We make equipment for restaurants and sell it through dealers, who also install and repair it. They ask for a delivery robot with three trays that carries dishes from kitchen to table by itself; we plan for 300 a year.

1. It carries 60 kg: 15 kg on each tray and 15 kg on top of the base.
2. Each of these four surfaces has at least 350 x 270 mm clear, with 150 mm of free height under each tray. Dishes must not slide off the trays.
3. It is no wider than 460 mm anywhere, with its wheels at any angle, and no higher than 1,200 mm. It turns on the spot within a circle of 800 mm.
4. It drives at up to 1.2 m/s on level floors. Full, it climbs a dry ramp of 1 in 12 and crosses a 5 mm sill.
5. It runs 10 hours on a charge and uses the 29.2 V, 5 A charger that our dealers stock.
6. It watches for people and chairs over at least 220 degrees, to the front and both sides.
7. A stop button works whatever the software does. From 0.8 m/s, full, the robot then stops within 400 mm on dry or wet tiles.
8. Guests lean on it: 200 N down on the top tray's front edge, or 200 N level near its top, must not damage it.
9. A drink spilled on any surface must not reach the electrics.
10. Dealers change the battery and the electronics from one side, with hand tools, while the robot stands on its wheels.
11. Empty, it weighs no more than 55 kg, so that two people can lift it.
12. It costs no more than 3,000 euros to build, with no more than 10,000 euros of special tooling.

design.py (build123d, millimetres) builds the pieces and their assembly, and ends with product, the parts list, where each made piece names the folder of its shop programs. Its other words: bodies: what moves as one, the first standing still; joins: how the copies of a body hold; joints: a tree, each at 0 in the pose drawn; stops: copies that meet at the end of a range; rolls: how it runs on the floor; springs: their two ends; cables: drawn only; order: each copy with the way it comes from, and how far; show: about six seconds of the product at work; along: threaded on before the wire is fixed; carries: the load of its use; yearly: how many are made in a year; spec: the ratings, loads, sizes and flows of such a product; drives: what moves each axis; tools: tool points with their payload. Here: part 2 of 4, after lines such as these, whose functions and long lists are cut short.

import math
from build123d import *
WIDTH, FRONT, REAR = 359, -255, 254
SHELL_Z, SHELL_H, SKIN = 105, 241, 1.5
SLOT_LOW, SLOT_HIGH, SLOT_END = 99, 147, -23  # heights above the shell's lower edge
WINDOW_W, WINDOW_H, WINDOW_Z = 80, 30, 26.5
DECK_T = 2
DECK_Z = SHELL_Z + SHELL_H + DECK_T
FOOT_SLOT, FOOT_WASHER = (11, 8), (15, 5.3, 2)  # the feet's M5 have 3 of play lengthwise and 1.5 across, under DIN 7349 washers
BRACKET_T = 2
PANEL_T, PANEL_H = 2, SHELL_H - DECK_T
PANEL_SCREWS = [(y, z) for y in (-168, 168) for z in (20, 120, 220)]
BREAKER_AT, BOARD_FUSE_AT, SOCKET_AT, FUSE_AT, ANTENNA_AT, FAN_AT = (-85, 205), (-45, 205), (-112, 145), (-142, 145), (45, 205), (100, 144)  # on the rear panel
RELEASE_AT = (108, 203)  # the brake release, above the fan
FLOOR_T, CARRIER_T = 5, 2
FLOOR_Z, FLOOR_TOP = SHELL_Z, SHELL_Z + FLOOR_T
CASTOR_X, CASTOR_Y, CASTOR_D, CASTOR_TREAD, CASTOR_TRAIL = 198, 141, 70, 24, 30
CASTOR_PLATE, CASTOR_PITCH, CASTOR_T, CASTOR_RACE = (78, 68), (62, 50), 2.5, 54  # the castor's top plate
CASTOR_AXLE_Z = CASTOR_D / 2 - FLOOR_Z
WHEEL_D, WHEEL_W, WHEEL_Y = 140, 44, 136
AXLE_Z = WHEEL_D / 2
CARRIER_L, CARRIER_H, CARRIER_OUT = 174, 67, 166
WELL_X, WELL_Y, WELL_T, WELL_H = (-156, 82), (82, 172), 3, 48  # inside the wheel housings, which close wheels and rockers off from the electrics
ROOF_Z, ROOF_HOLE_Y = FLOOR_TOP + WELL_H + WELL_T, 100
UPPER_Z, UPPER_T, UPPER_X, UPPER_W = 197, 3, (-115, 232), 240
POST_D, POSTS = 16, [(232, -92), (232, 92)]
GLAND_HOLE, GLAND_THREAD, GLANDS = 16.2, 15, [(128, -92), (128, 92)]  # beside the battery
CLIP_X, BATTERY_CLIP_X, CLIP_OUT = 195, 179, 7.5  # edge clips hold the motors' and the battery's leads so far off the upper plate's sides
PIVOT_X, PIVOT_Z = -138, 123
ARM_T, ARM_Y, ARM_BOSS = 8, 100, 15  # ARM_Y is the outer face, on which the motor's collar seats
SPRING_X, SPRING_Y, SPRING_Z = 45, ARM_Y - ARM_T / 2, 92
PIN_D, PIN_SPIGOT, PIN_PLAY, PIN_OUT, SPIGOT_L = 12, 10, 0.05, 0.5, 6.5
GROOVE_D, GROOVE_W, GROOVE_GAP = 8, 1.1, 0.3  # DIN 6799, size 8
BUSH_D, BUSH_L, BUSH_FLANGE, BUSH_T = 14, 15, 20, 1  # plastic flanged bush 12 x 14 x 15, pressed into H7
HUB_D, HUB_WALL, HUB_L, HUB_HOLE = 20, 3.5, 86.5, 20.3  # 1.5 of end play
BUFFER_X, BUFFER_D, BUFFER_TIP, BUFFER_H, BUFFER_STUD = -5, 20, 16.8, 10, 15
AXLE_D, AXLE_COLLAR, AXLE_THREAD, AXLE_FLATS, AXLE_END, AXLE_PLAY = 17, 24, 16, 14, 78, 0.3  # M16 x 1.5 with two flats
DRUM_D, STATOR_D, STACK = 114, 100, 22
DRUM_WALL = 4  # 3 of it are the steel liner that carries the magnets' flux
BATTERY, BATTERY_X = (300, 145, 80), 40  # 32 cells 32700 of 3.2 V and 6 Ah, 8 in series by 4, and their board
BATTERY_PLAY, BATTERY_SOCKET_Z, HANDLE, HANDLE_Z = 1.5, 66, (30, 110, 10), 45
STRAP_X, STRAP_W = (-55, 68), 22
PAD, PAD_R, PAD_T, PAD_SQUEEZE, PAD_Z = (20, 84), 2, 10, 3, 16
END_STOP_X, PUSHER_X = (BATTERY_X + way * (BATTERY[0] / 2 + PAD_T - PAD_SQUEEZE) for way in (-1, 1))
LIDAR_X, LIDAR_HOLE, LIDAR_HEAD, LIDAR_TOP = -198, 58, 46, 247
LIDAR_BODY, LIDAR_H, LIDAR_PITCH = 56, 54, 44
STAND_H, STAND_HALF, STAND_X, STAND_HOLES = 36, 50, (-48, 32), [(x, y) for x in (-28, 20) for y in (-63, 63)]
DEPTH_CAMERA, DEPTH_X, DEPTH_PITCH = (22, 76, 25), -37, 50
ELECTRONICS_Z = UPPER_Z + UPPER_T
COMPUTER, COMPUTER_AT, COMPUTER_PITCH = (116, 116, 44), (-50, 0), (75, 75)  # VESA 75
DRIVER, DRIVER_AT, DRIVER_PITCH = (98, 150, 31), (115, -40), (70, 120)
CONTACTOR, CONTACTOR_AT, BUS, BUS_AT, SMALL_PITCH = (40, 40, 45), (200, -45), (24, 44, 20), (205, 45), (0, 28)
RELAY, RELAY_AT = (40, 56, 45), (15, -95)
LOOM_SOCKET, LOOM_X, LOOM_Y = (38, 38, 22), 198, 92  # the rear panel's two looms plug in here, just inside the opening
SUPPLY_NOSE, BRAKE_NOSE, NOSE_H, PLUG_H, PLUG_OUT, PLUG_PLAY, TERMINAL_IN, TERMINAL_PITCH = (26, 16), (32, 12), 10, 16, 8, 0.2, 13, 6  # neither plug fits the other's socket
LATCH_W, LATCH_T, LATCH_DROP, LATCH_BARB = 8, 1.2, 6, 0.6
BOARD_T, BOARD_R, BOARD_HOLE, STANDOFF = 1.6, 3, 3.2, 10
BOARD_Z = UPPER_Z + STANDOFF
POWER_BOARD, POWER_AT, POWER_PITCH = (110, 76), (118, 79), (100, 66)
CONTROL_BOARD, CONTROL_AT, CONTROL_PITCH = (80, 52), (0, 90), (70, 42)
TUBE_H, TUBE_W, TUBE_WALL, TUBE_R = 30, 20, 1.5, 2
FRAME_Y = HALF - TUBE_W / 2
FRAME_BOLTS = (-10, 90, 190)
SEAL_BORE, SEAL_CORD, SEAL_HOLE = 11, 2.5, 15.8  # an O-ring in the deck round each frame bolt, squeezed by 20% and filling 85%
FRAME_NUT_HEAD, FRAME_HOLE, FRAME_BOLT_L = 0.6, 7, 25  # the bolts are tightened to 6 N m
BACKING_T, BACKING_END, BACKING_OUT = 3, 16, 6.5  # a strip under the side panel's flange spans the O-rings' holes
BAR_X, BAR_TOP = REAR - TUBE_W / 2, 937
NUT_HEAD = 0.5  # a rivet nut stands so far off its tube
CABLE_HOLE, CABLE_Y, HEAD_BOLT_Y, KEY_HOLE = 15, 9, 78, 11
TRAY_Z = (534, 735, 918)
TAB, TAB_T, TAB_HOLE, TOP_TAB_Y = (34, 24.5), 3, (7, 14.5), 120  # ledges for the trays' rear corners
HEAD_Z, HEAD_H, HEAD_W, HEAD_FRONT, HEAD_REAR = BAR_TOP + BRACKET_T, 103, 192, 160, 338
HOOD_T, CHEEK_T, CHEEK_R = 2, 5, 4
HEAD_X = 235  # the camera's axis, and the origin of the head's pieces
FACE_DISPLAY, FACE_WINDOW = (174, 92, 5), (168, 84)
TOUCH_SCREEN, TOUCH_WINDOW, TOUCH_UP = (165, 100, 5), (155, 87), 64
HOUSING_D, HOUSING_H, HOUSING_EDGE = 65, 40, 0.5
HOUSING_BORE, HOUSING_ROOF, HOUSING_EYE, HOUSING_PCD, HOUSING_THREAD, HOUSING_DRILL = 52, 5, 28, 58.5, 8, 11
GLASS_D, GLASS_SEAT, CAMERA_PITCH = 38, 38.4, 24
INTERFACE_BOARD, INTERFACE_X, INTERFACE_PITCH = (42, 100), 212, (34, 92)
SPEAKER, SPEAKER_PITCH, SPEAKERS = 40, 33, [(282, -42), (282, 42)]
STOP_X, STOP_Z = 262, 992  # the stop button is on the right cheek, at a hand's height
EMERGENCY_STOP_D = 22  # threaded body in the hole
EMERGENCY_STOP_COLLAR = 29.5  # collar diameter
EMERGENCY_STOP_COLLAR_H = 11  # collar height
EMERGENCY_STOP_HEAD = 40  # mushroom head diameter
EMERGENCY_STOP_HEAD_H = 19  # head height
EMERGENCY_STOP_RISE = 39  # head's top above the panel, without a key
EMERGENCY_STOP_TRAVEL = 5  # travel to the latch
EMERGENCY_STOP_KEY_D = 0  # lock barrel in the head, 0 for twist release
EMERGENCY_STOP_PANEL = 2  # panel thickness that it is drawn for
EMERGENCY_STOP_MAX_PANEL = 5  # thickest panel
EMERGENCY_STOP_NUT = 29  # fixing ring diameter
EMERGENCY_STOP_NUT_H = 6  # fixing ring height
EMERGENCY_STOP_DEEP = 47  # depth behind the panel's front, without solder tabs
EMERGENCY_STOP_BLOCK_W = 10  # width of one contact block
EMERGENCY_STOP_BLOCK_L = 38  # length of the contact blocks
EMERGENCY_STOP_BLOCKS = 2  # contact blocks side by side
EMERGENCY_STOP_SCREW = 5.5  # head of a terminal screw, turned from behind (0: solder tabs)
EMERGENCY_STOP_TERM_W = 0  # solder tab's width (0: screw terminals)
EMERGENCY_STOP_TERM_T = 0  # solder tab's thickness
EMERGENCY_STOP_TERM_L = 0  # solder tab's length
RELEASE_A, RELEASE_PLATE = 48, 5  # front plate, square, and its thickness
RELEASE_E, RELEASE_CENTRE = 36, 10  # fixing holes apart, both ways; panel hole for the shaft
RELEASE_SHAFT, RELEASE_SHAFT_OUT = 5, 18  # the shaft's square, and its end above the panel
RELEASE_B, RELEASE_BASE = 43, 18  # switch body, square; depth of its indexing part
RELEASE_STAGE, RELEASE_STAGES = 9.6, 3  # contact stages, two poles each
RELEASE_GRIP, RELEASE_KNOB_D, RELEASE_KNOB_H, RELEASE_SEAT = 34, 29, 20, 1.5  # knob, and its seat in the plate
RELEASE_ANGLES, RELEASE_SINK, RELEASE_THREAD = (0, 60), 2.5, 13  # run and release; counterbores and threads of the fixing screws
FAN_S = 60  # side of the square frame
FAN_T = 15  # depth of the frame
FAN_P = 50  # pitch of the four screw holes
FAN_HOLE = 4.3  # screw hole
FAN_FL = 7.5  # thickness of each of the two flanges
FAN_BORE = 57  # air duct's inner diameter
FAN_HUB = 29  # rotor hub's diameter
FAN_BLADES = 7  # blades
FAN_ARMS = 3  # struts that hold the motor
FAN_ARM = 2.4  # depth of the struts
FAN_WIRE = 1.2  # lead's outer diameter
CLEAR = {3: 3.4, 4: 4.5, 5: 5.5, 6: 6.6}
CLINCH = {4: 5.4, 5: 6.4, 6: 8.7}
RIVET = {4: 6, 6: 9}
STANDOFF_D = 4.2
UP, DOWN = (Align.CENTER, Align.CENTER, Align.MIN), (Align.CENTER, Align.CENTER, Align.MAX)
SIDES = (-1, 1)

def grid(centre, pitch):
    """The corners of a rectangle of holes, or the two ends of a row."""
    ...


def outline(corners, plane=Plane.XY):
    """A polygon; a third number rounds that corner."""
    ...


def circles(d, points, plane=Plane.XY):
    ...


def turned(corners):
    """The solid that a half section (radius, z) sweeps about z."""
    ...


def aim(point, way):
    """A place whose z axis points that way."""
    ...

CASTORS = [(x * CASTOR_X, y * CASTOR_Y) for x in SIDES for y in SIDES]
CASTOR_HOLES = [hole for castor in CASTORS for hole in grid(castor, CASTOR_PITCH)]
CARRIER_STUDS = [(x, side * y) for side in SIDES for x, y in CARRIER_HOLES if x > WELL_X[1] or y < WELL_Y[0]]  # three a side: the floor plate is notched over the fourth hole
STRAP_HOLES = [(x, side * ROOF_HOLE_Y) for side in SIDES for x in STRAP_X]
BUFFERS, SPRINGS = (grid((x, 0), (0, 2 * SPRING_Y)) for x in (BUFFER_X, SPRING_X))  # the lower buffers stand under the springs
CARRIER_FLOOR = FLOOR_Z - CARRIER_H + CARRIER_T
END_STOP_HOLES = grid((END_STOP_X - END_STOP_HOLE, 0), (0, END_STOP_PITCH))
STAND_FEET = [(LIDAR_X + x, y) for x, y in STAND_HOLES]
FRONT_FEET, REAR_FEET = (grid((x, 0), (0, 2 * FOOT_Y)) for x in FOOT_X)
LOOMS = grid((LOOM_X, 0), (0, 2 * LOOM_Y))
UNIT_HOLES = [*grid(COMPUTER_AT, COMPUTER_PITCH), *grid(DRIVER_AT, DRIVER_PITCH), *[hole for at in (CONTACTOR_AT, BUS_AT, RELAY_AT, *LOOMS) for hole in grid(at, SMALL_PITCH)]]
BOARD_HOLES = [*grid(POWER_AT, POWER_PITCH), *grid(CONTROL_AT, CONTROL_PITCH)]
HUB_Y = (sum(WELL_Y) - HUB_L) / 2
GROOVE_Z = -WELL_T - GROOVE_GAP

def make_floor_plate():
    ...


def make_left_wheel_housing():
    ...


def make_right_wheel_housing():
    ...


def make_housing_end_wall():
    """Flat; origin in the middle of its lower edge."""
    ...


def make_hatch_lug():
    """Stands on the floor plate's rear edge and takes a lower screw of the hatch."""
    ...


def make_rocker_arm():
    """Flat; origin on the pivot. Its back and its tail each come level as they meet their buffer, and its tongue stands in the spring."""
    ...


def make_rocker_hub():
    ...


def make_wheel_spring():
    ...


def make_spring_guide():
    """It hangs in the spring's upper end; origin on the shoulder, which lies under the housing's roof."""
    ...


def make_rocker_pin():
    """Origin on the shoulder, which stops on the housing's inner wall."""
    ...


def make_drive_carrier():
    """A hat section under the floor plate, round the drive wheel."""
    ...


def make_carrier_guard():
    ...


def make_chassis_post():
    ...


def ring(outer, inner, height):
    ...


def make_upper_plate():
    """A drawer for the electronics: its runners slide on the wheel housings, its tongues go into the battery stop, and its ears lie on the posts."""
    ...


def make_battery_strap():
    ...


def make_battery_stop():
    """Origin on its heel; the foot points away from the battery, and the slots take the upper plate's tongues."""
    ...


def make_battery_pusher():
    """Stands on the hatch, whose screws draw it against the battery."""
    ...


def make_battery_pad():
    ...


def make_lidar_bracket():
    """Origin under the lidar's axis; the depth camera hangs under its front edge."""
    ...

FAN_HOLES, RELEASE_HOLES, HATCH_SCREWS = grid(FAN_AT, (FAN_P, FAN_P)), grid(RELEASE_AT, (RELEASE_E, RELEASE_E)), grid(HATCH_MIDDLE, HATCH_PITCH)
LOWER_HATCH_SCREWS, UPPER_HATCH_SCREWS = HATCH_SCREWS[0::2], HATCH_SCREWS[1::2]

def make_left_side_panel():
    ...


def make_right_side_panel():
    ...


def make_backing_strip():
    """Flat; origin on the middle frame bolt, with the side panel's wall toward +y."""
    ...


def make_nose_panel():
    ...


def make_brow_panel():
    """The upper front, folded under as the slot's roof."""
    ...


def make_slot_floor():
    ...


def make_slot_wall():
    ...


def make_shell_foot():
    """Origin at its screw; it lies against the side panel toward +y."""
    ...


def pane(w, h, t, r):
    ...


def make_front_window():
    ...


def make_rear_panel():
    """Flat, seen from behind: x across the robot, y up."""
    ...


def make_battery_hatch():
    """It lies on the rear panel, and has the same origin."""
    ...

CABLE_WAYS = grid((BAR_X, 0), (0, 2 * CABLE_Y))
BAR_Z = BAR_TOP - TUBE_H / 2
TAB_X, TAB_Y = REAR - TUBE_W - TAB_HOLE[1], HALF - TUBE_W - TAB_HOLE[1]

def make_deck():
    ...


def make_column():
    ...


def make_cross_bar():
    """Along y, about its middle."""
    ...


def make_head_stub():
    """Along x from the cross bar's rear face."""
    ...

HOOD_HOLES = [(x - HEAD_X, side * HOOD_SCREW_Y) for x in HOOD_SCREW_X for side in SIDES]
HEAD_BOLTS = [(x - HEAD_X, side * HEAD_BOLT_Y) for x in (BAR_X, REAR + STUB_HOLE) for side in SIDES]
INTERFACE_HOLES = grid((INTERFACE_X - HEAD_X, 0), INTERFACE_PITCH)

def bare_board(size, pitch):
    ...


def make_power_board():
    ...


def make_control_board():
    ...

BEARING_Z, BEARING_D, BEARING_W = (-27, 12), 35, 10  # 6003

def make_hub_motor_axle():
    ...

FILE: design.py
def make_hub_motor_stator():
    with BuildPart() as stator:
        revolve(outline([(11, -8), (16, -8), (16, -2), (34, -2), (34, -STACK / 2), (STATOR_D / 2, -STACK / 2), (STATOR_D / 2, STACK / 2), (34, STACK / 2), (34, 2), (16, 2), (16, 8), (11, 8)], Plane.XZ), Axis.Z)
        with PolarLocations(STATOR_D / 2, 27):  # slots between the teeth
            Box(6, 2.5, STACK, mode=Mode.SUBTRACT)
        with PolarLocations(25, 6):
            Hole(6)
    return stator.part


def make_hub_motor_winding():
    """The end turns on one face of the stator."""
    return turned([(37, 0), (49, 0), (49, 4, 2), (37, 4, 2)])


def make_hub_motor_encoder():
    return ring(60, 22, 3)


def make_hub_motor_drum():
    seat, r = BEARING_Z[1], DRUM_D / 2
    return turned([(BEARING_D / 2, seat), (22, seat), (22, 17), (r - DRUM_WALL, 17), (r - DRUM_WALL, -17), (r, -17), (r, 21), (r - 3, 21), (r - 4, 19), (r - 6, 19), (r - 12, 24, 4), (0, 24), (0, seat + BEARING_W), (BEARING_D / 2, seat + BEARING_W)])


def make_hub_motor_magnets():
    with BuildPart() as magnets:
        add(ring(DRUM_D - 2 * DRUM_WALL, STATOR_D + 1, STACK))
        with Locations((0, 0, STACK / 2)):
            with PolarLocations(STATOR_D / 2, 30):
                Box(4, 1, STACK, mode=Mode.SUBTRACT)
    return magnets.part


def make_hub_motor_cover():
    seat, r = BEARING_Z[0], DRUM_D / 2
    return turned([(10, seat - 1), (22, seat - 1), (26, -21), (r, -21), (r, -17), (BEARING_D / 2, -17), (BEARING_D / 2, seat), (10, seat)])


def make_hub_motor_tyre():
    r, w = WHEEL_D / 2, WHEEL_W / 2
    return turned([(DRUM_D / 2, -w), (r, -w, 9), (r, w, 9), (DRUM_D / 2, w)])


def make_hub_motor_inner_ring():
    return ring(22.8, AXLE_D, BEARING_W)


def make_hub_motor_outer_ring():
    return ring(BEARING_D, 23, BEARING_W)


# ---------------------------------------------------------------- bought: on the rockers
def make_rocker_bush():
    """From the flange's seat."""
    r, end = BUSH_D / 2, BUSH_T - BUSH_L
    return turned([(PIN_D / 2, end), (r - 0.5, end), (r, end + 0.8), (r, 0), (BUSH_FLANGE / 2, 0), (BUSH_FLANGE / 2, BUSH_T), (PIN_D / 2 + 0.3, BUSH_T), (PIN_D / 2, BUSH_T - 0.3)])


def make_pin_clip():
    """DIN 6799; it opens toward +x."""
    with BuildPart() as clip:
        add(ring(2 * GROOVE_D, GROOVE_D, 1))
        Box(GROOVE_D, 7, 1, align=(Align.MIN, Align.CENTER, Align.MIN), mode=Mode.SUBTRACT)
    return clip.part


def make_buffer_stud():
    return turned([(0, -1.5), (BUFFER_D / 2 - 1, -1.5), (BUFFER_D / 2 - 1, 0), (3, 0), (3, BUFFER_STUD - 0.6), (2.4, BUFFER_STUD), (0, BUFFER_STUD)])


def make_buffer_rubber():
    return turned([(0, -BUFFER_H), (BUFFER_TIP / 2, -BUFFER_H, 1.2), (BUFFER_D / 2, 0), (BUFFER_D / 2 - 1, 0), (BUFFER_D / 2 - 1, -1.5), (0, -1.5)])


# ---------------------------------------------------------------- bought: castor, from the top of its plate; the wheel trails toward -x
RACE_Z, CROWN_Z, FORK_HALF, LEG_R = -8, -14, 17, 14


def make_castor_plate():
    with BuildPart() as plate:
        with BuildSketch():
            RectangleRounded(*CASTOR_PLATE, 6)
            with GridLocations(*CASTOR_PITCH, 2, 2):
                Circle(CLEAR[6] / 2, mode=Mode.SUBTRACT)
        extrude(amount=-CASTOR_T)
        add(turned([(0, -CASTOR_T), (25, -CASTOR_T), (23, RACE_Z), (5, RACE_Z), (5, CROWN_Z - CASTOR_T - 0.2), (8, CROWN_Z - CASTOR_T - 0.2), (6, CROWN_Z - 5), (0, CROWN_Z - 5)]))  # race and king pin
    return plate.part


def horn_plan(inset):
    with BuildSketch(Plane.XY.offset(CROWN_Z - inset)) as plan:
        Circle(CASTOR_RACE / 2 - inset)
        Rectangle(CASTOR_TRAIL + LEG_R + inset, 2 * (FORK_HALF - inset), align=(Align.MAX, Align.CENTER))
    return plan.sketch


def make_castor_fork():
    axle = (-CASTOR_TRAIL, CASTOR_AXLE_Z)
    with BuildPart() as fork:
        extrude(horn_plan(0), -FLOOR_Z)
        extrude(horn_plan(CASTOR_T), -FLOOR_Z, mode=Mode.SUBTRACT)
        heel = -CASTOR_TRAIL - LEG_R
        side = [(heel, 0), (heel, CASTOR_AXLE_Z - LEG_R, LEG_R), (-CASTOR_TRAIL + 7, CASTOR_AXLE_Z - LEG_R, 12), (CASTOR_RACE / 2 + 1, -26), (CASTOR_RACE / 2 + 1, 0)]
        extrude(outline(side, Plane.XZ), CASTOR_RACE, both=True, mode=Mode.INTERSECT)
        add(turned([(0, CROWN_Z), (CASTOR_RACE / 2, CROWN_Z), (24, RACE_Z - 0.2), (0, RACE_Z - 0.2)]))  # lower race
        Cylinder(5.1, 20, align=DOWN, mode=Mode.SUBTRACT)
        extrude(circles(8, [axle], Plane.XZ), FORK_HALF, both=True)
        for way in SIDES:  # the axle bolt's head and nut
            with BuildSketch(Plane.XZ.offset(way * FORK_HALF)):
                with Locations(axle):
                    RegularPolygon(5, 6, major_radius=False)
            extrude(amount=way * CASTOR_T)
    return fork.part


def make_castor_wheel():
    r, w, hub = CASTOR_D / 2, CASTOR_TREAD / 2, FORK_HALF - CASTOR_T - 0.2
    half = [(4.1, -hub), (9, -hub), (10, -8), (r - 12, -8), (r - 10, -w), (r, -w, 8)]
    return turned(half + [(x, -z, *rest) for x, z, *rest in half[::-1]])


# ---------------------------------------------------------------- bought: electrics, each standing on z = 0
def tapped_case(size, pitch, d, depth):
    """A case with tapped holes in its underside."""
    with BuildPart() as case:
        add(pane(*size, 3))
        extrude(circles(d, grid((0, 0), pitch)), depth, mode=Mode.SUBTRACT)
    return case.part


def make_battery():
    with BuildPart() as battery:
        Box(*BATTERY, align=UP)
        fillet(battery.edges(), 3)
        with Locations((BATTERY[0] / 2, 0, BATTERY_SOCKET_Z)):  # keyed power, charge and CAN sockets
            Box(16, 36, 12)
        with BuildSketch(Plane.XY.offset(HANDLE_Z)):  # the handle by which it is drawn out
            with Locations((BATTERY[0] / 2, 0)):
                RectangleRounded(2 * HANDLE[0], HANDLE[1], 12)
                RectangleRounded(2 * (HANDLE[0] - 7), HANDLE[1] - 14, 5, mode=Mode.SUBTRACT)
        extrude(amount=HANDLE[2] / 2, both=True)
    return battery.part


def make_lidar_base():
    with BuildPart() as base:
        add(tapped_case((LIDAR_BODY, LIDAR_BODY, LIDAR_H), (LIDAR_PITCH, LIDAR_PITCH), 3, 8))
        with Locations((0, 0, LIDAR_H)):
            Cylinder(8, 12, align=UP)
        with Locations((LIDAR_BODY / 2, 0, 30)):  # socket
            Box(8, 24, 10)
    return base.part


def make_lidar_rotor():
    height = LIDAR_TOP - FLOOR_TOP - STAND_H - LIDAR_H
    return turned([(8.05, 0.2), (LIDAR_HEAD / 2, 0.2), (LIDAR_HEAD / 2, height, 2), (0, height), (0, 12.2), (8.05, 12.2)])


def make_depth_camera():
    """It hangs by its tapped face."""
    with BuildPart() as camera:
        add(tapped_case(DEPTH_CAMERA, (0, DEPTH_PITCH), 3, 8))
        extrude(circles(10, [(y, DEPTH_CAMERA[2] / 2) for y in (-24, 0, 24)], Plane.YZ.offset(-DEPTH_CAMERA[0] / 2)), 1.5, mode=Mode.SUBTRACT)
    return camera.part


def make_computer():
    with BuildPart() as computer:
        add(tapped_case(COMPUTER, COMPUTER_PITCH, 4, 8))
        with Locations((0, 0, COMPUTER[2])):  # cooling fins
            with GridLocations(0, 8, 1, 13):
                Box(COMPUTER[0], 4, 8, align=DOWN, mode=Mode.SUBTRACT)
        with Locations((COMPUTER[0] / 2, 0, 24)):  # sockets, all at the rear
            with GridLocations(0, 24, 1, 4):
                Box(4, 16, 12)
        with Locations((COMPUTER[0] / 2, 0, 10)):
            with GridLocations(0, 48, 1, 2):
                Box(4, 16, 8)
    return computer.part


def make_servo_driver():
    with BuildPart() as driver:
        add(tapped_case(DRIVER, DRIVER_PITCH, 4, 8))
        with Locations((36, 0, DRIVER[2])):  # keyed sockets: two motors and the supply
            with GridLocations(0, 48, 1, 3):
                Box(12, 38, 8, align=UP)
        with Locations((-38, 50, DRIVER[2])):  # CAN, enable and inhibit
            Box(8, 16, 8, align=UP)
    return driver.part


def make_contactor():
    with BuildPart() as contactor:
        add(tapped_case(CONTACTOR, SMALL_PITCH, 4, 8))
        extrude(circles(8, [(-10, -10), (10, -10), (0, 12)], Plane.XY.offset(CONTACTOR[2])), 6)
    return contactor.part


def make_brake_relay():
    with BuildPart() as relay:
        add(tapped_case(RELAY, SMALL_PITCH, 4, 8))
        with Locations(*[(x, y, RELAY[2]) for x, y in ((10, -14), (10, 14), (-10, 0))]):  # sockets: each motor's phases with their loop to the release, and the coil
            Box(12, 20, 6, align=UP)
    return relay.part


def make_minus_block():
    with BuildPart() as block:
        add(tapped_case(BUS, SMALL_PITCH, 4, 8))
        extrude(circles(8, [(0, y) for y in (-14, 0, 14)], Plane.XY.offset(BUS[2])), 5)
    return block.part


def loom_nose(size, play=0):
    """The outline by which a plug enters its socket; one cut corner keys it."""
    x, y = size[0] / 2 + play, size[1] / 2 + play
    return outline([(-x, PLUG_OUT - y), (x, PLUG_OUT - y), (x, PLUG_OUT + y - 4), (x - 4, PLUG_OUT + y), (-x, PLUG_OUT + y)])


def loom_socket(nose):
    """The plug goes in toward +y, and the upper plate's leads into a row of terminals toward -y."""
    length, _, top = LOOM_SOCKET
    with BuildPart() as socket:
        add(tapped_case(LOOM_SOCKET, SMALL_PITCH, 4, 8))
        extrude(Pos(0, 0, top) * loom_nose(nose, PLUG_PLAY), -NOSE_H - PLUG_PLAY, mode=Mode.SUBTRACT)
        with Locations((0, -TERMINAL_IN, top)):
            with GridLocations(TERMINAL_PITCH, 0, 6, 1):
                Cylinder(2.6, 1, align=DOWN, mode=Mode.SUBTRACT)
        with Locations(*[(way * length / 2, PLUG_OUT, top - LATCH_DROP + 0.1) for way in SIDES]):  # notches for the latches
            Box(2, LATCH_W + 1, 4, align=DOWN, mode=Mode.SUBTRACT)
    return socket.part


def loom_plug(nose):
    """From the socket's top; a latch at each end snaps into the socket's notches."""
    x, hook = LOOM_SOCKET[0] / 2 + PLUG_PLAY, LOOM_SOCKET[0] / 2 - LATCH_BARB
    latch = [(0, PLUG_H - 2), (x, PLUG_H - 2), (x, -LATCH_DROP), (hook, -LATCH_DROP), (x, -LATCH_DROP - 2.5), (x + LATCH_T, -LATCH_DROP - 2.5), (x + LATCH_T, PLUG_H), (0, PLUG_H)]
    with BuildPart() as plug:
        extrude(loom_nose(nose), -NOSE_H)
        with Locations((0, PLUG_OUT, 0)):
            add(pane(nose[0] + 2, nose[1] + 3, PLUG_H, 1.5))
        for way in SIDES:
            extrude(outline([(way * u, v) for u, v in latch], Plane.XZ.offset(-PLUG_OUT)), LATCH_W / 2, both=True)
    return plug.part


def make_supply_socket():
    return loom_socket(SUPPLY_NOSE)


def make_supply_plug():
    return loom_plug(SUPPLY_NOSE)


def make_brake_socket():
    return loom_socket(BRAKE_NOSE)


def make_brake_plug():
    return loom_plug(BRAKE_NOSE)


def make_cable_bush():
    """Two barbed fingers snap behind a wall of up to 2."""
    r = CABLE_HOLE / 2
    with BuildPart() as bush:
        add(turned([(r - 1, -TUBE_H), (r - 0.5, -TUBE_H), (r - 0.15, 1 - TUBE_H), (r - 0.15, 0), (r + 1, 0), (r + 1, 1), (r - 1, 1)]))
        for way in (0, 180):
            revolve(outline([(r - 0.5, -6), (r + 0.4, -2.2), (r - 0.5, -2.2)], Plane.XZ.rotated((0, 0, way - 15))), Axis.Z, 30)
        with Locations((0, 0, -1)):
            with GridLocations(0, 5, 1, 2):
                Box(2 * CABLE_HOLE, 0.8, 14, align=DOWN, mode=Mode.SUBTRACT)
    return bush.part


def make_edge_clip():
    """From the plate's lower edge; its cable tie stands off toward +x."""
    t = UPPER_T
    with BuildPart() as clip:
        extrude(outline([(-8, -1.5), (2.5, -1.5), (2.5, t + 1.5), (-8, t + 1.5), (-8, t), (0, t), (0, 0), (-8, 0)], Plane.XZ), 7, both=True)
        with Locations((CLIP_OUT, 0, t / 2)):
            Cylinder(6.1, 4.6)
            Hole(4.9)
    return clip.part


def make_cable_gland():
    with BuildPart() as gland:
        add(turned([(3.6, -GLAND_THREAD), (8, -GLAND_THREAD), (8, 0), (9.4, 0), (9.4, 23, 4), (3.6, 23)]))
        add(panel_nut(16, 19, 14))
    return gland.part


# ---------------------------------------------------------------- bought: on the rear panel, from its outer face
def make_breaker():
    with BuildPart() as breaker:
        with Locations((0, 0, -PANEL_T)):
            Box(18, 32, 36, align=DOWN)
            Cylinder(6, 11, align=UP)
        add(turned([(0, 9), (2, 9), (3, 24, 1), (0, 24)]))
    return breaker.part


def make_charge_socket():
    """From the panel's inner face. Its contacts are sleeves, sunk in the insulator; the pins are on the charger's plug."""
    with BuildPart() as socket:
        add(turned([(0, -12), (8, -12), (8, -2.5), (9.5, -2.5), (9.5, 0), (8, 0), (8, 11.5), (6.6, 11.5), (6.6, 2), (5.6, 2), (5.6, 11), (0, 11)]))
        with Locations((0, 0, 2)):
            with PolarLocations(3.8, 3):
                Cylinder(1.1, 9, align=UP, mode=Mode.SUBTRACT)
    return socket.part


def make_socket_cap():
    """From the socket's mouth; it is stretched over the thread."""
    return turned([(7.8, -6), (10, -6), (10, 2, 1.5), (0, 2), (0, 0), (7.8, 0)])


def make_fuse_holder():
    with BuildPart() as holder:
        add(turned([(0, -36), (1.5, -36), (1.5, -30), (5.2, -30), (5.2, -12), (6, -12), (6, 0), (7.5, 0), (7.5, 4), (5.5, 4), (5.5, 8, 1), (0, 8)]))
        with Locations((0, 0, 8)):  # the cap's slot
            Box(8, 1.2, 3, mode=Mode.SUBTRACT)
    return holder.part


def make_antenna():
    return turned([(0, -12), (6, -12), (6, 0), (22, 0), (21, 14, 6), (0, 14)])


def panel_nut(d, flats, height):
    with BuildPart() as nut:
        with BuildSketch():
            RegularPolygon(flats / 2, 6, major_radius=False)
            Circle(d / 2, mode=Mode.SUBTRACT)
        extrude(amount=height)
    return nut.part


# ---------------------------------------------------------------- bought: in the head
def display(size, window):
    """From the hood's inner face; its glass fills the window."""
    with BuildPart() as screen:
        Box(*size, align=DOWN)
        add(pane(window[0] - 1, window[1] - 1, HOOD_T - 0.2, 2))
        with Locations((0, 0, -size[2])):  # socket
            Box(24, 10, 3, align=DOWN)
    return screen.part


def make_face_display():
    return display(FACE_DISPLAY, FACE_WINDOW)


def make_touch_screen():
    return display(TOUCH_SCREEN, TOUCH_WINDOW)


def make_ceiling_camera():
    with BuildPart() as camera:
        add(tapped_case((32, 32, 14), (0, CAMERA_PITCH), 3, 8))
        Cylinder(8, HOUSING_H - HOUSING_ROOF, align=UP)
    return camera.part


def make_interface_board():
    with BuildPart() as board:
        add(bare_board(INTERFACE_BOARD, INTERFACE_PITCH))
        with Locations((-8, 0, BOARD_T)):  # heat sink
            Box(20, 24, 8, align=UP)
        with Locations(*[(x, y, BOARD_T) for x, y in ((10, -9), (10, 9), (10, -24), (10, 24), (10, 36), (-10, -22), (-10, 22))]):  # sockets
            Box(9, 11, 8, align=UP)
    return board.part


def make_speaker():
    with BuildPart() as speaker:
        add(pane(SPEAKER, SPEAKER, 2, 3))
        add(turned([(0, 0), (18.5, 0), (18.5, 2), (12, 8), (15, 8), (15, 18), (0, 18)]))
        Cone(17, 5, 6, align=UP, mode=Mode.SUBTRACT)
        with GridLocations(SPEAKER_PITCH, SPEAKER_PITCH, 2, 2):
            Hole(3.2 / 2)
    return speaker.part


# ---------------------------------------------------------------- bought: catalogue units
def make_emergency_stop_body():
    with BuildPart() as body:
        Cylinder(EMERGENCY_STOP_COLLAR / 2, EMERGENCY_STOP_COLLAR_H, align=(Align.CENTER, Align.CENTER, Align.MIN))
        fillet(body.edges().group_by(Axis.Z)[-1], 1.2)
        Cylinder(EMERGENCY_STOP_D / 2, EMERGENCY_STOP_MAX_PANEL + EMERGENCY_STOP_NUT_H + 2, rotation=(180, 0, 0), align=(Align.CENTER, Align.CENTER, Align.MIN))
        with Locations((0, 0, EMERGENCY_STOP_COLLAR_H)):
            Cylinder(0.41 * EMERGENCY_STOP_D + 0.15, 2 * EMERGENCY_STOP_TRAVEL + 2, mode=Mode.SUBTRACT)  # the head's stem slides here
    return body.part


def make_emergency_stop_head():
    with BuildPart() as head:
        with Locations((0, 0, EMERGENCY_STOP_RISE - EMERGENCY_STOP_HEAD_H / 2)):
            Cylinder(EMERGENCY_STOP_HEAD / 2, EMERGENCY_STOP_HEAD_H)
        fillet(head.edges().group_by(Axis.Z)[-1], 0.5 * EMERGENCY_STOP_HEAD_H)
        fillet(head.edges().group_by(Axis.Z)[0], 1.5)
        with Locations((0, 0, EMERGENCY_STOP_COLLAR_H - 0.8)):
            Cylinder(0.41 * EMERGENCY_STOP_D, EMERGENCY_STOP_RISE - EMERGENCY_STOP_COLLAR_H - 2, align=(Align.CENTER, Align.CENTER, Align.MIN))
        if EMERGENCY_STOP_KEY_D:
            with Locations((0, 0, EMERGENCY_STOP_RISE - 1)):
                Cylinder(EMERGENCY_STOP_KEY_D / 2, 5, align=(Align.CENTER, Align.CENTER, Align.MIN))
            with Locations((0, 0, EMERGENCY_STOP_RISE + 4)):
                Box(2, 0.55 * EMERGENCY_STOP_KEY_D, 6, mode=Mode.SUBTRACT)  # keyway
        else:
            with BuildSketch(Plane.XY.offset(EMERGENCY_STOP_RISE)):  # arrows that show the way to turn
                for a in (0, 120, 240):
                    SlotArc(CenterArc((0, 0), 0.19 * EMERGENCY_STOP_HEAD, a, 60), 0.035 * EMERGENCY_STOP_HEAD)
                    with Locations(Location((0.19 * EMERGENCY_STOP_HEAD * math.cos(math.radians(a)), 0.19 * EMERGENCY_STOP_HEAD * math.sin(math.radians(a)), 0), (0, 0, a + 30))):
                        RegularPolygon(0.07 * EMERGENCY_STOP_HEAD, 3)
            extrude(amount=-0.7, mode=Mode.SUBTRACT)
    return head.part


def make_emergency_stop_nut():
    with BuildPart() as nut:
        with Locations((0, 0, -EMERGENCY_STOP_PANEL - EMERGENCY_STOP_NUT_H / 2)):
            Cylinder(EMERGENCY_STOP_NUT / 2, EMERGENCY_STOP_NUT_H)
            with PolarLocations(EMERGENCY_STOP_NUT / 2, 12):
                Cylinder(0.05 * EMERGENCY_STOP_NUT, EMERGENCY_STOP_NUT_H, mode=Mode.SUBTRACT)
            Cylinder(EMERGENCY_STOP_D / 2, EMERGENCY_STOP_NUT_H, mode=Mode.SUBTRACT)
    return nut.part


def make_emergency_stop_contacts():
    top = -EMERGENCY_STOP_MAX_PANEL - EMERGENCY_STOP_NUT_H - 2
    with BuildPart() as contacts:
        with Locations((0, 0, top - 3)):
            Box(EMERGENCY_STOP_COLLAR, EMERGENCY_STOP_COLLAR, 6)  # coupling on the body's end
        fillet(contacts.edges().filter_by(Axis.Z), 2)
        with Locations((0, 0, (top - 6 - EMERGENCY_STOP_DEEP) / 2)):
            with GridLocations(EMERGENCY_STOP_BLOCK_W, 0, EMERGENCY_STOP_BLOCKS, 1):
                Box(EMERGENCY_STOP_BLOCK_W - 0.3, EMERGENCY_STOP_BLOCK_L, EMERGENCY_STOP_DEEP + top - 6)
        if EMERGENCY_STOP_SCREW:
            with GridLocations(EMERGENCY_STOP_BLOCK_W, EMERGENCY_STOP_BLOCK_L, EMERGENCY_STOP_BLOCKS, 2):
                with Locations((0, 0, 8 - EMERGENCY_STOP_DEEP)):
                    Box(4.5, 12, 4.5, mode=Mode.SUBTRACT)  # the wire goes in at the block's end
            with GridLocations(EMERGENCY_STOP_BLOCK_W, EMERGENCY_STOP_BLOCK_L - 10, EMERGENCY_STOP_BLOCKS, 2):
                with Locations((0, 0, -EMERGENCY_STOP_DEEP)):
                    Cylinder(EMERGENCY_STOP_SCREW / 2 + 0.5, 6, mode=Mode.SUBTRACT)
                with Locations((0, 0, 2.2 - EMERGENCY_STOP_DEEP)):
                    Cylinder(EMERGENCY_STOP_SCREW / 2, 2.4)  # terminal screw, sunk
                with Locations((0, 0, 1 - EMERGENCY_STOP_DEEP)):
                    Box(EMERGENCY_STOP_SCREW, 1, 1.6, mode=Mode.SUBTRACT)
        else:
            with Locations((0, 0, -EMERGENCY_STOP_DEEP - EMERGENCY_STOP_TERM_L / 2)):
                with GridLocations(EMERGENCY_STOP_BLOCK_W, EMERGENCY_STOP_BLOCK_L - 1.6 * EMERGENCY_STOP_TERM_W, EMERGENCY_STOP_BLOCKS, 2):
                    Box(EMERGENCY_STOP_TERM_W, EMERGENCY_STOP_TERM_T, EMERGENCY_STOP_TERM_L)
    return contacts.part


def make_brake_release_plate():
    """From the panel's outer face."""
    with BuildPart() as plate:
        add(pane(RELEASE_A, RELEASE_A, RELEASE_PLATE, 3))
        fillet(plate.edges().group_by(Axis.Z)[-1], 1)
        with Locations((0, 0, RELEASE_PLATE)):
            CounterBoreHole(RELEASE_CENTRE / 2 - 1, RELEASE_KNOB_D / 2 + 0.5, RELEASE_SEAT)  # the knob's seat
            with GridLocations(RELEASE_E, RELEASE_E, 2, 2):
                CounterBoreHole(CLEAR[4] / 2, 4.1, RELEASE_SINK)
            with Locations(*[Rot(0, 0, -angle) * Pos(0, RELEASE_KNOB_D / 2 + 2.8) for angle in RELEASE_ANGLES]):  # a mark for each position
                Box(1, 3, 0.8, mode=Mode.SUBTRACT)
    return plate.part


def make_brake_release_body():
    """From the panel's inner face; its terminals lie in pockets on both sides."""
    with BuildPart() as body:
        with BuildSketch():
            RectangleRounded(RELEASE_B, RELEASE_B, 4)
        extrude(amount=-RELEASE_BASE)
        with BuildSketch(Plane.XY.offset(-RELEASE_BASE)):
            RectangleRounded(RELEASE_B, RELEASE_B - 3, 2)
        extrude(amount=-RELEASE_STAGES * RELEASE_STAGE - 2)
        with Locations(*[(0, 0, -RELEASE_BASE - (k + 0.5) * RELEASE_STAGE) for k in range(RELEASE_STAGES)]):
            with GridLocations(RELEASE_B, RELEASE_B / 2, 2, 2):
                Box(3, 0.2 * RELEASE_B, RELEASE_STAGE - 2.6, mode=Mode.SUBTRACT)
        Box(RELEASE_SHAFT, RELEASE_SHAFT, PANEL_T + RELEASE_SHAFT_OUT, align=UP)
        extrude(circles(4, grid((0, 0), (RELEASE_E, RELEASE_E))), -RELEASE_THREAD, mode=Mode.SUBTRACT)
    return body.part

def make_brake_release_knob():
    """From the panel's outer face, at run."""
    with BuildPart() as knob:
        with Locations((0, 0, RELEASE_PLATE + 1)):
            Cylinder(RELEASE_KNOB_D / 2, 4.6)
        with BuildSketch(Plane.XY.offset(RELEASE_PLATE + 3)):
            SlotOverall(RELEASE_GRIP, 0.27 * RELEASE_KNOB_D, rotation=90)
        extrude(amount=RELEASE_KNOB_H - 3, taper=3)
        fillet(knob.edges().group_by(Axis.Z)[-1], 1)
        with Locations((0, 0.3 * RELEASE_GRIP, RELEASE_PLATE + RELEASE_KNOB_H)):
            Box(1.2, 0.3 * RELEASE_GRIP, 0.8, mode=Mode.SUBTRACT)  # pointer line
        Box(RELEASE_SHAFT, RELEASE_SHAFT, RELEASE_SHAFT_OUT, align=UP, mode=Mode.SUBTRACT)  # it is pushed on the square shaft
    return knob.part


def make_fan_frame():
    with BuildPart() as frame:
        with BuildSketch(Plane.XY, Plane.XY.offset(FAN_T - FAN_FL)):
            RectangleRounded(FAN_S, FAN_S, (FAN_S - FAN_P) * 0.42)
        extrude(amount=FAN_FL)
        with Locations((0, 0, FAN_T / 2)):
            Cylinder(FAN_S / 2 - 0.2, FAN_T)
            Cylinder(FAN_BORE / 2, FAN_T, mode=Mode.SUBTRACT)
        with Locations((0, 0, FAN_ARM / 2)):
            Cylinder(FAN_HUB / 2, FAN_ARM)  # motor's base, with the circuit board inside
        reach = (FAN_BORE + 1 - FAN_HUB) / 2 + 1
        for k in range(FAN_ARMS):
            with Locations(Location((0, 0, 0), (0, 0, 360 / FAN_ARMS * k - 90)) * Location((FAN_HUB / 2 - 1 + reach / 2, 0, FAN_ARM / 2))):
                Box(reach, 2 * FAN_WIRE + 1.4, FAN_ARM)
        with Locations(*[(x, y, FAN_T / 2) for x in (-FAN_P / 2, FAN_P / 2) for y in (-FAN_P / 2, FAN_P / 2)]):
            Cylinder(FAN_HOLE / 2, FAN_T, mode=Mode.SUBTRACT)
        with Locations((0, -FAN_HUB / 2 + 1 - FAN_S / 2, FAN_WIRE / 2)):
            Box(2 * FAN_WIRE + 0.1, FAN_S, FAN_WIRE + 0.1, mode=Mode.SUBTRACT)  # the leads' channel, out through the flange
    return frame.part


def make_fan_rotor():
    low, high = FAN_ARM + 0.4, FAN_T - 0.5
    tall, tip = high - low - 0.8, FAN_BORE / 2 - 0.012 * FAN_S - 0.1
    with BuildPart() as blade:
        for r, lean in ((FAN_HUB / 2 - 0.6, 48), (tip + 2, 28)):
            c, s = math.cos(math.radians(lean)), math.sin(math.radians(lean))
            half = tall / s / 2 * 0.94
            with BuildSketch(Plane((r, 0, (low + high) / 2), (0, c, s), (1, 0, 0))):
                with BuildLine():
                    ThreePointArc((-half, 0), (0, half * 0.14 + 0.5 + FAN_S / 150), (half, 0))
                    ThreePointArc((half, 0), (0, half * 0.14), (-half, 0))
                make_face()
        loft()
        with Locations((0, 0, (low + high) / 2)):
            Cylinder(tip, high - low, mode=Mode.INTERSECT)
    with BuildPart() as rotor:
        with Locations((0, 0, (low + high) / 2)):
            Cylinder(FAN_HUB / 2, high - low)
        fillet(rotor.edges().group_by(Axis.Z)[-1], FAN_HUB * 0.04)
        for k in range(FAN_BLADES):
            add(blade.part.rotate(Axis.Z, 360 / FAN_BLADES * k))
    return rotor.part


def make_fan_leads():
    start, end = -FAN_HUB / 2 + 0.9, -FAN_S / 2 - 12  # the first 12 mm of about 300
    with BuildPart() as leads:
        with Locations(*[Location((x, (start + end) / 2, FAN_WIRE / 2), (90, 0, 0)) for x in (-FAN_WIRE / 2, FAN_WIRE / 2)]):
            Cylinder(FAN_WIRE / 2 - 0.02, start - end)
    return leads.part


# ---------------------------------------------------------------- bought: fasteners
def button_screw(d, length):
    """ISO 7380."""
    head, key = {3: 5.7, 4: 7.6, 5: 9.5, 6: 10.5}[d] / 2, {3: 2, 4: 2.5, 5: 3, 6: 4}[d]
    with BuildPart() as screw:
        add(turned([(0, -length), (0.4 * d, -length), (d / 2, 0.1 * d - length), (d / 2, 0), (head, 0), (head, 0.08 * d), (0.88 * head, 0.24 * d), (0.68 * head, 0.42 * d), (0.42 * d, 0.55 * d), (0, 0.55 * d)]))
        with BuildSketch(Plane.XY.offset(0.55 * d)):
            RegularPolygon(key / 2, 6, major_radius=False)
        extrude(amount=-0.35 * d, mode=Mode.SUBTRACT)
    return screw.part


def make_frame_bolt():
    """DIN 6921, M6."""
    with BuildPart() as bolt:
        add(turned([(0, -FRAME_BOLT_L), (2.4, -FRAME_BOLT_L), (3, 0.6 - FRAME_BOLT_L), (3, 0), (7.1, 0), (7.1, 1.1), (5, 2), (0, 2)]))
        with BuildSketch():
            RegularPolygon(5, 6, major_radius=False)
        extrude(amount=6.6)
    return bolt.part


def make_thumb_screw():
    """DIN 653, M6 x 12."""
    with BuildPart() as screw:
        add(turned([(0, -12), (2.4, -12), (3, -11.4), (3, 0), (11.4, 0), (12, 0.6), (12, 4.4), (11.4, 5), (0, 5)]))
        with PolarLocations(12, 36):  # knurl
            Box(0.6, 0.6, 10, rotation=(0, 0, 45), mode=Mode.SUBTRACT)
    return screw.part


def flange_nut(d):  # without the teeth under its flange
    flats, height, flange, edge = {4: (7, 4.6, 10, 0.8), 6: (10, 6, 14.2, 1.1)}[d]
    with BuildPart() as nut:
        add(panel_nut(d, flats, height))
        add(turned([(d / 2, 0), (flange / 2, 0), (flange / 2, edge), (flats / 2 - 0.2, 1.8 * edge), (d / 2, 1.8 * edge)]))
    return nut.part


def clinch_stud(d, length):  # without its head, which is flush in the sheet
    return turned([(0, 0), (d / 2, 0), (d / 2, length - 0.1 * d), (0.4 * d, length), (0, length)])


def make_frame_seal():
    with BuildPart() as seal:
        Torus((SEAL_BORE + SEAL_CORD) / 2, SEAL_CORD / 2)
    return seal.part


def clinch_nut(d):
    body, height = {4: (7.9, 2), 5: (8.7, 2), 6: (11, 4)}[d]
    return turned([(d / 2, -0.9), (CLINCH[d] / 2, -0.9), (CLINCH[d] / 2, 0), (body / 2, 0), (body / 2, height), (d / 2, height)])


def rivet_nut(d):  # without the bulge that setting raises behind the wall
    head, length, thread, neck = {4: (NUT_HEAD, 10, 4.5, 4.2), 6: (FRAME_NUT_HEAD, 13.9, 6.5, 6.2)}[d]
    r = RIVET[d] / 2
    return turned([(d / 2, -length), (r - 0.05, -length), (r - 0.05, 0), (r + 0.45, 0), (r + 0.45, head), (neck / 2, head), (neck / 2, thread - length), (d / 2, thread - length)])


# ---------------------------------------------------------------- places
PLUS_X, PLUS_Y, PLUS_Z, MINUS_X, MINUS_Y, MINUS_Z = (1, 0, 0), (0, 1, 0), (0, 0, 1), (-1, 0, 0), (0, -1, 0), (0, 0, -1)
DRIVES = [Rot(0, 0, 180), Rot(0, 0, 0)]  # left, right
MOTORS = [drive * Location((0, WHEEL_Y, AXLE_Z), (-90, 0, 0)) for drive in DRIVES]
CASTOR_PLACES = [Location((x, y, FLOOR_Z), (0, 0, 180 if x < 0 else 0)) for x, y in CASTORS]
SHELL, HEAD = Location((0, 0, SHELL_Z)), Location((HEAD_X, 0, HEAD_Z))
PANEL = Plane((REAR, 0, SHELL_Z), PLUS_Y, PLUS_X).location
PANEL_FACE = PANEL * Pos(0, 0, PANEL_T)
FAN_PLACE = PANEL * Location((*FAN_AT, 0), (180, 0, 90))
LOOM_PLACES = [Pos(x, y, ELECTRONICS_Z) * drive for (x, y), drive in zip(LOOMS, DRIVES)]
END_STOP, PUSHER = Location((END_STOP_X, 0, FLOOR_TOP), (0, 0, 180)), Location((REAR + PANEL_T, 0, FLOOR_TOP + PAD_Z), (0, -90, 0))
STOP = Plane((STOP_X, HEAD_W / 2, STOP_Z), PLUS_Z, PLUS_Y).location
CLIPS = [Location((x, side * UPPER_W / 2, UPPER_Z), (0, 0, side * 90)) for side in SIDES for x in (CLIP_X, BATTERY_CLIP_X)]
POST_TABS = [Location((TAB_X, side * TAB_Y, z - TAB_T / 2), (90 - side * 90, 0, 0)) for side in SIDES for z in TRAY_Z[:2]]
BAR_TABS = [Plane((TAB_X, side * TOP_TAB_Y, TRAY_Z[2] - TAB_T / 2), (0, -side, 0), (0, 0, side)).location for side in SIDES]
LIDAR_Z = FLOOR_TOP + STAND_H
BACKING_Z = DECK_Z - DECK_T - SKIN - BACKING_T


def level(points, z, way=PLUS_Z):
    """Places at one height."""
    return [aim((x, y, z), way) for x, y in points]


def across(x, y, z, way=1):
    """A place on the left and one on the right, looking outward, or inward for -1."""
    return [aim((x, side * y, z), (0, way * side, 0)) for side in SIDES]


def by_side(*pairs):
    """Pairs of places, all the left ones first."""
    return [pair[k] for k in (0, 1) for pair in pairs]


def copies(piece, places, base=Location()):
    return [base * place * piece for place in places]


if __name__ == "__main__":
    m3x8, m4x8, m4x16, m5x10, m6x14 = button_screw(3, 8), button_screw(4, 8), button_screw(4, 16), button_screw(5, 10), button_screw(6, 14)
    standoff = ring(STANDOFF_D, 3, STANDOFF)  # its head, flush in the sheet, is left out
    under_feet = level(FRONT_FEET, ROOF_Z - WELL_T, MINUS_Z) + level(REAR_FEET, FLOOR_Z, MINUS_Z)
    assembly = Compound(children=[
        Pos(0, 0, FLOOR_Z) * make_floor_plate(),  # Floor plate-1
        Pos(0, 0, FLOOR_TOP) * make_left_wheel_housing(),  # Left wheel housing-1
        Pos(0, 0, FLOOR_TOP) * make_right_wheel_housing(),  # Right wheel housing-1
        *copies(make_housing_end_wall(), [Plane((x, side * sum(WELL_Y) / 2, FLOOR_TOP), PLUS_Y, PLUS_X).location for side in SIDES for x in (WELL_X[0] - BRACKET_T, WELL_X[1])]),  # Housing end wall
        *copies(make_hatch_lug(), [Pos(y, 0, -BRACKET_T) for y, _ in LOWER_HATCH_SCREWS], PANEL),  # Hatch lug
        *copies(clinch_nut(6), level(CASTOR_HOLES, FLOOR_TOP) + level(BUFFERS, ROOF_Z) + level(SPRINGS, CARRIER_FLOOR - CARRIER_T, MINUS_Z)),  # Clinch nut M6
        *copies(clinch_nut(5), level(STRAP_HOLES, ROOF_Z - WELL_T, MINUS_Z) + level(STAND_FEET + END_STOP_HOLES, FLOOR_Z, MINUS_Z) + level(FRONT_FEET, ROOF_Z + BRACKET_T) + level(REAR_FEET, FLOOR_TOP + BRACKET_T) + [HEAD * place for place in level(HEAD_BOLTS, 0)]),  # Clinch nut M5
        *copies(clinch_stud(6, 16), level(CARRIER_STUDS, FLOOR_TOP, MINUS_Z)),  # Carrier stud
        *copies(make_cable_gland(), level(GLANDS, FLOOR_Z, MINUS_Z)),  # Cable gland
        *copies(panel_nut(16, 22, 5), level(GLANDS, FLOOR_TOP)),  # Gland nut
        *copies(make_castor_plate(), CASTOR_PLACES),  # Castor plate
        *copies(make_castor_fork(), CASTOR_PLACES),  # Castor fork
        *copies(make_castor_wheel(), [place * Location((-CASTOR_TRAIL, 0, CASTOR_AXLE_Z), (90, 0, 0)) for place in CASTOR_PLACES]),  # Castor wheel
        *copies(m6x14, level(CASTOR_HOLES, FLOOR_Z - CASTOR_T, MINUS_Z)),  # Castor screw, thread lock
        *copies(make_drive_carrier(), DRIVES, Pos(0, 0, FLOOR_Z)),  # Drive carrier
        *copies(make_carrier_guard(), [drive * Location((0, CARRIER_OUT, FLOOR_Z - CARRIER_H / 2), (90, 0, 0)) for drive in DRIVES]),  # Carrier guard
        *copies(flange_nut(6), level(CARRIER_STUDS, FLOOR_Z - CARRIER_T, MINUS_Z)),  # Carrier nut
        *copies(make_rocker_arm(), [Location((PIVOT_X, y, PIVOT_Z), (90, 0, 0)) for y in (ARM_T - ARM_Y, ARM_Y)]),  # Rocker arm
        *copies(make_rocker_hub(), across(PIVOT_X, HUB_Y, PIVOT_Z)),  # Rocker hub
        *copies(make_wheel_spring(), level(SPRINGS, SPRING_Z)),  # Wheel spring
        *copies(make_spring_guide(), level(SPRINGS, ROOF_Z - WELL_T)),  # Spring guide
        *copies(make_rocker_bush(), by_side(across(PIVOT_X, HUB_Y, PIVOT_Z, -1), across(PIVOT_X, HUB_Y + HUB_L, PIVOT_Z))),  # Rocker bush
        *copies(make_rocker_pin(), across(PIVOT_X, WELL_Y[0], PIVOT_Z)),  # Rocker pin
        *copies(make_pin_clip(), [Plane((PIVOT_X, side * (WELL_Y[0] + GROOVE_Z), PIVOT_Z), MINUS_Z, (0, -side, 0)).location for side in SIDES]),  # Pin clip
        *copies(make_buffer_stud(), level(BUFFERS, ROOF_Z - WELL_T) + level(SPRINGS, CARRIER_FLOOR, MINUS_Z)),  # Buffer stud, thread lock
        *copies(make_buffer_rubber(), level(BUFFERS, ROOF_Z - WELL_T) + level(SPRINGS, CARRIER_FLOOR, MINUS_Z)),  # Buffer rubber
        *copies(ring(30, 17, 3), across(0, ARM_Y - ARM_T, AXLE_Z, -1)),  # Axle washer
        *copies(panel_nut(AXLE_THREAD, 24, 8), across(0, ARM_Y - ARM_T - 3, AXLE_Z, -1)),  # Axle nut, thread lock
        *copies(make_hub_motor_axle(), MOTORS),  # Hub motor axle
        *copies(make_hub_motor_stator(), MOTORS),  # Hub motor stator
        *copies(make_hub_motor_winding(), [motor * Rot(turn, 0, 0) * Pos(0, 0, STACK / 2) for motor in MOTORS for turn in (0, 180)]),  # Hub motor winding
        *copies(make_hub_motor_encoder(), [motor * Pos(0, 0, -15) for motor in MOTORS]),  # Hub motor encoder
        *copies(make_hub_motor_inner_ring(), [motor * Pos(0, 0, z) for motor in MOTORS for z in BEARING_Z]),  # Hub motor bearing inner ring
        *copies(make_hub_motor_outer_ring(), [motor * Pos(0, 0, z) for motor in MOTORS for z in BEARING_Z]),  # Hub motor bearing outer ring
        *copies(make_hub_motor_drum(), MOTORS),  # Hub motor drum
        *copies(make_hub_motor_magnets(), [motor * Pos(0, 0, -STACK / 2) for motor in MOTORS]),  # Hub motor rotor
        *copies(make_hub_motor_cover(), MOTORS),  # Hub motor cover
        *copies(make_hub_motor_tyre(), MOTORS),  # Hub motor tyre
        Pos(BATTERY_X, 0, FLOOR_TOP) * make_battery(),  # Battery-1
        END_STOP * make_battery_stop(),  # Battery stop-1
        PUSHER * make_battery_pusher(),  # Battery pusher-1
        *copies(make_battery_pad(), [END_STOP * Location((0, 0, PAD_Z), (0, -90, 0)), PUSHER * Pos(0, 0, REAR + PANEL_T - PUSHER_X)]),  # Battery pad
        *copies(make_battery_strap(), [Pos(x, 0, ROOF_Z) for x in STRAP_X]),  # Battery strap
        *copies(m5x10, level(STRAP_HOLES, ROOF_Z + BRACKET_T) + level(STAND_FEET + END_STOP_HOLES, FLOOR_TOP + BRACKET_T)),  # Bracket screw, thread lock
        Pos(LIDAR_X, 0, FLOOR_TOP) * make_lidar_bracket(),  # Lidar bracket-1
        Pos(LIDAR_X, 0, LIDAR_Z) * make_lidar_base(),  # Lidar base-1
        Pos(LIDAR_X, 0, LIDAR_Z + LIDAR_H) * make_lidar_rotor(),  # Lidar rotor-1
        Location((LIDAR_X + DEPTH_X, 0, LIDAR_Z - BRACKET_T), (180, 0, 0)) * make_depth_camera(),  # Depth camera-1
        *copies(m3x8, level(grid((LIDAR_X, 0), (LIDAR_PITCH, LIDAR_PITCH)), LIDAR_Z - BRACKET_T, MINUS_Z) + level(grid((LIDAR_X + DEPTH_X, 0), (0, DEPTH_PITCH)), LIDAR_Z)),  # Sensor screw
        *copies(make_chassis_post(), level(POSTS, FLOOR_TOP)),  # Chassis post
        *copies(m6x14, level(POSTS, FLOOR_Z, MINUS_Z)),  # Post screw, thread lock
        *copies(make_thumb_screw(), level(POSTS, ELECTRONICS_Z)),  # Thumb screw
        Pos(0, 0, UPPER_Z) * make_upper_plate(),  # Upper plate-1
        *copies(make_edge_clip(), CLIPS),  # Edge clip
        Pos(*COMPUTER_AT, ELECTRONICS_Z) * make_computer(),  # Navigation computer-1
        Pos(*DRIVER_AT, ELECTRONICS_Z) * make_servo_driver(),  # Servo driver-1
        Pos(*CONTACTOR_AT, ELECTRONICS_Z) * make_contactor(),  # Contactor-1
        Pos(*RELAY_AT, ELECTRONICS_Z) * make_brake_relay(),  # Brake relay-1
        Pos(*BUS_AT, ELECTRONICS_Z) * make_minus_block(),  # Minus terminal block-1
        LOOM_PLACES[0] * make_supply_socket(),  # Supply socket-1
        LOOM_PLACES[0] * Pos(0, 0, LOOM_SOCKET[2]) * make_supply_plug(),  # Supply plug-1
        LOOM_PLACES[1] * make_brake_socket(),  # Brake socket-1
        LOOM_PLACES[1] * Pos(0, 0, LOOM_SOCKET[2]) * make_brake_plug(),  # Brake plug-1
        *copies(m4x8, level(UNIT_HOLES, UPPER_Z, MINUS_Z)),  # Unit screw, thread lock
        *copies(standoff, level(BOARD_HOLES, UPPER_Z) + [HEAD * place for place in level(INTERFACE_HOLES, -BRACKET_T)]),  # Standoff
        Pos(*POWER_AT, BOARD_Z) * make_power_board(),  # Power board-1
        Pos(*CONTROL_AT, BOARD_Z) * make_control_board(),  # Control board-1
        *copies(m3x8, level(BOARD_HOLES, BOARD_Z + BOARD_T) + [HEAD * place for place in level(INTERFACE_HOLES, STANDOFF - BRACKET_T + BOARD_T)]),  # Board screw
        SHELL * make_left_side_panel(),  # Left side panel-1
        SHELL * make_right_side_panel(),  # Right side panel-1
        *copies(make_backing_strip(), [Pos(FRAME_BOLTS[1], side * FRAME_Y, BACKING_Z) * drive for side, drive in zip(SIDES, DRIVES)]),  # Backing strip
        SHELL * make_nose_panel(),  # Nose panel-1
        SHELL * make_brow_panel(),  # Brow panel-1
        SHELL * Pos(0, 0, SLOT_LOW - SKIN) * make_slot_floor(),  # Slot floor-1
        SHELL * Pos(0, 0, SLOT_LOW) * make_slot_wall(),  # Slot wall-1
        *copies(make_shell_foot(), [Pos(x, y, z) * drive for feet, z in ((FRONT_FEET, ROOF_Z), (REAR_FEET, FLOOR_TOP)) for (x, y), drive in zip(feet, DRIVES)]),  # Shell foot
        *copies(ring(*FOOT_WASHER), under_feet),  # Shell washer
        *copies(button_screw(5, 12), [place * Pos(0, 0, FOOT_WASHER[2]) for place in under_feet]),  # Shell screw, thread lock
        Plane((FRONT + SKIN, 0, SHELL_Z + WINDOW_Z), PLUS_Y, PLUS_X).location * make_front_window(),  # Front window-1
        *copies(clinch_nut(4), [PANEL * place for place in level(PANEL_SCREWS, -SKIN, MINUS_Z)] + [HEAD * place for place in level(HOOD_HOLES, HOOD_T)] + [PANEL * place for place in level(UPPER_HATCH_SCREWS, 0, MINUS_Z) + level(LOWER_HATCH_SCREWS, -BRACKET_T, MINUS_Z)]),  # Clinch nut M4
        PANEL * make_rear_panel(),  # Rear panel-1
        PANEL_FACE * make_battery_hatch(),  # Battery hatch-1
        *copies(m4x8, level(PANEL_SCREWS, 0), PANEL_FACE),  # Panel screw
        *copies(m4x16, level(HATCH_SCREWS, PANEL_T), PANEL_FACE),  # Hatch screw
        STOP * make_emergency_stop_body(),  # Emergency stop body-1
        STOP * make_emergency_stop_head(),  # Emergency stop head-1
        STOP * Pos(0, 0, EMERGENCY_STOP_PANEL - CHEEK_T) * make_emergency_stop_nut(),  # Emergency stop nut-1
        STOP * make_emergency_stop_contacts(),  # Emergency stop contacts-1
        PANEL_FACE * Pos(BREAKER_AT) * make_breaker(),  # Main breaker-1
        PANEL * Pos(SOCKET_AT) * make_charge_socket(),  # Charge socket-1
        PANEL_FACE * Pos(SOCKET_AT) * panel_nut(16, 19, 3),  # Socket nut-1
        PANEL * Pos(*SOCKET_AT, 11.5) * make_socket_cap(),  # Socket cap-1
        PANEL_FACE * Pos(FUSE_AT) * make_fuse_holder(),  # Charge fuse-1
        PANEL_FACE * Pos(BOARD_FUSE_AT) * make_fuse_holder(),  # Board fuse-1
        PANEL_FACE * Pos(ANTENNA_AT) * make_antenna(),  # Antenna-1
        *copies(panel_nut(12, 15, 3), [PANEL_FACE * Pos(BREAKER_AT), *[PANEL * Pos(*at, -3) for at in (ANTENNA_AT, FUSE_AT, BOARD_FUSE_AT)]]),  # Panel nut
        PANEL * Pos(RELEASE_AT) * make_brake_release_body(),  # Brake release body-1
        PANEL_FACE * Pos(RELEASE_AT) * make_brake_release_plate(),  # Brake release plate-1
        PANEL_FACE * Pos(RELEASE_AT) * make_brake_release_knob(),  # Brake release knob-1
        *copies(m4x16, level(RELEASE_HOLES, RELEASE_PLATE - RELEASE_SINK), PANEL_FACE),  # Release screw
        FAN_PLACE * make_fan_frame(),  # Fan frame-1
        FAN_PLACE * make_fan_rotor(),  # Fan rotor-1
        FAN_PLACE * make_fan_leads(),  # Fan leads-1
        *copies(button_screw(4, 25), level(FAN_HOLES, 0), PANEL_FACE),  # Fan screw
        *copies(panel_nut(4, 7, 5), level(FAN_HOLES, -FAN_T, MINUS_Z), PANEL),  # Fan nut
        Pos(0, 0, DECK_Z - DECK_T) * make_deck(),  # Deck-1
        Pos(BAR_X, 0, DECK_Z) * make_column(),  # Column-1
        Pos(BAR_X, 0, BAR_Z) * make_cross_bar(),  # Cross bar-1
        *copies(make_head_stub(), [Pos(REAR, side * HEAD_BOLT_Y, BAR_TOP - TUBE_W / 2) for side in SIDES]),  # Head stub
        *copies(make_cable_bush(), level(CABLE_WAYS, BAR_TOP) + level(CABLE_WAYS, DECK_Z - DECK_T, MINUS_Z)),  # Cable bush
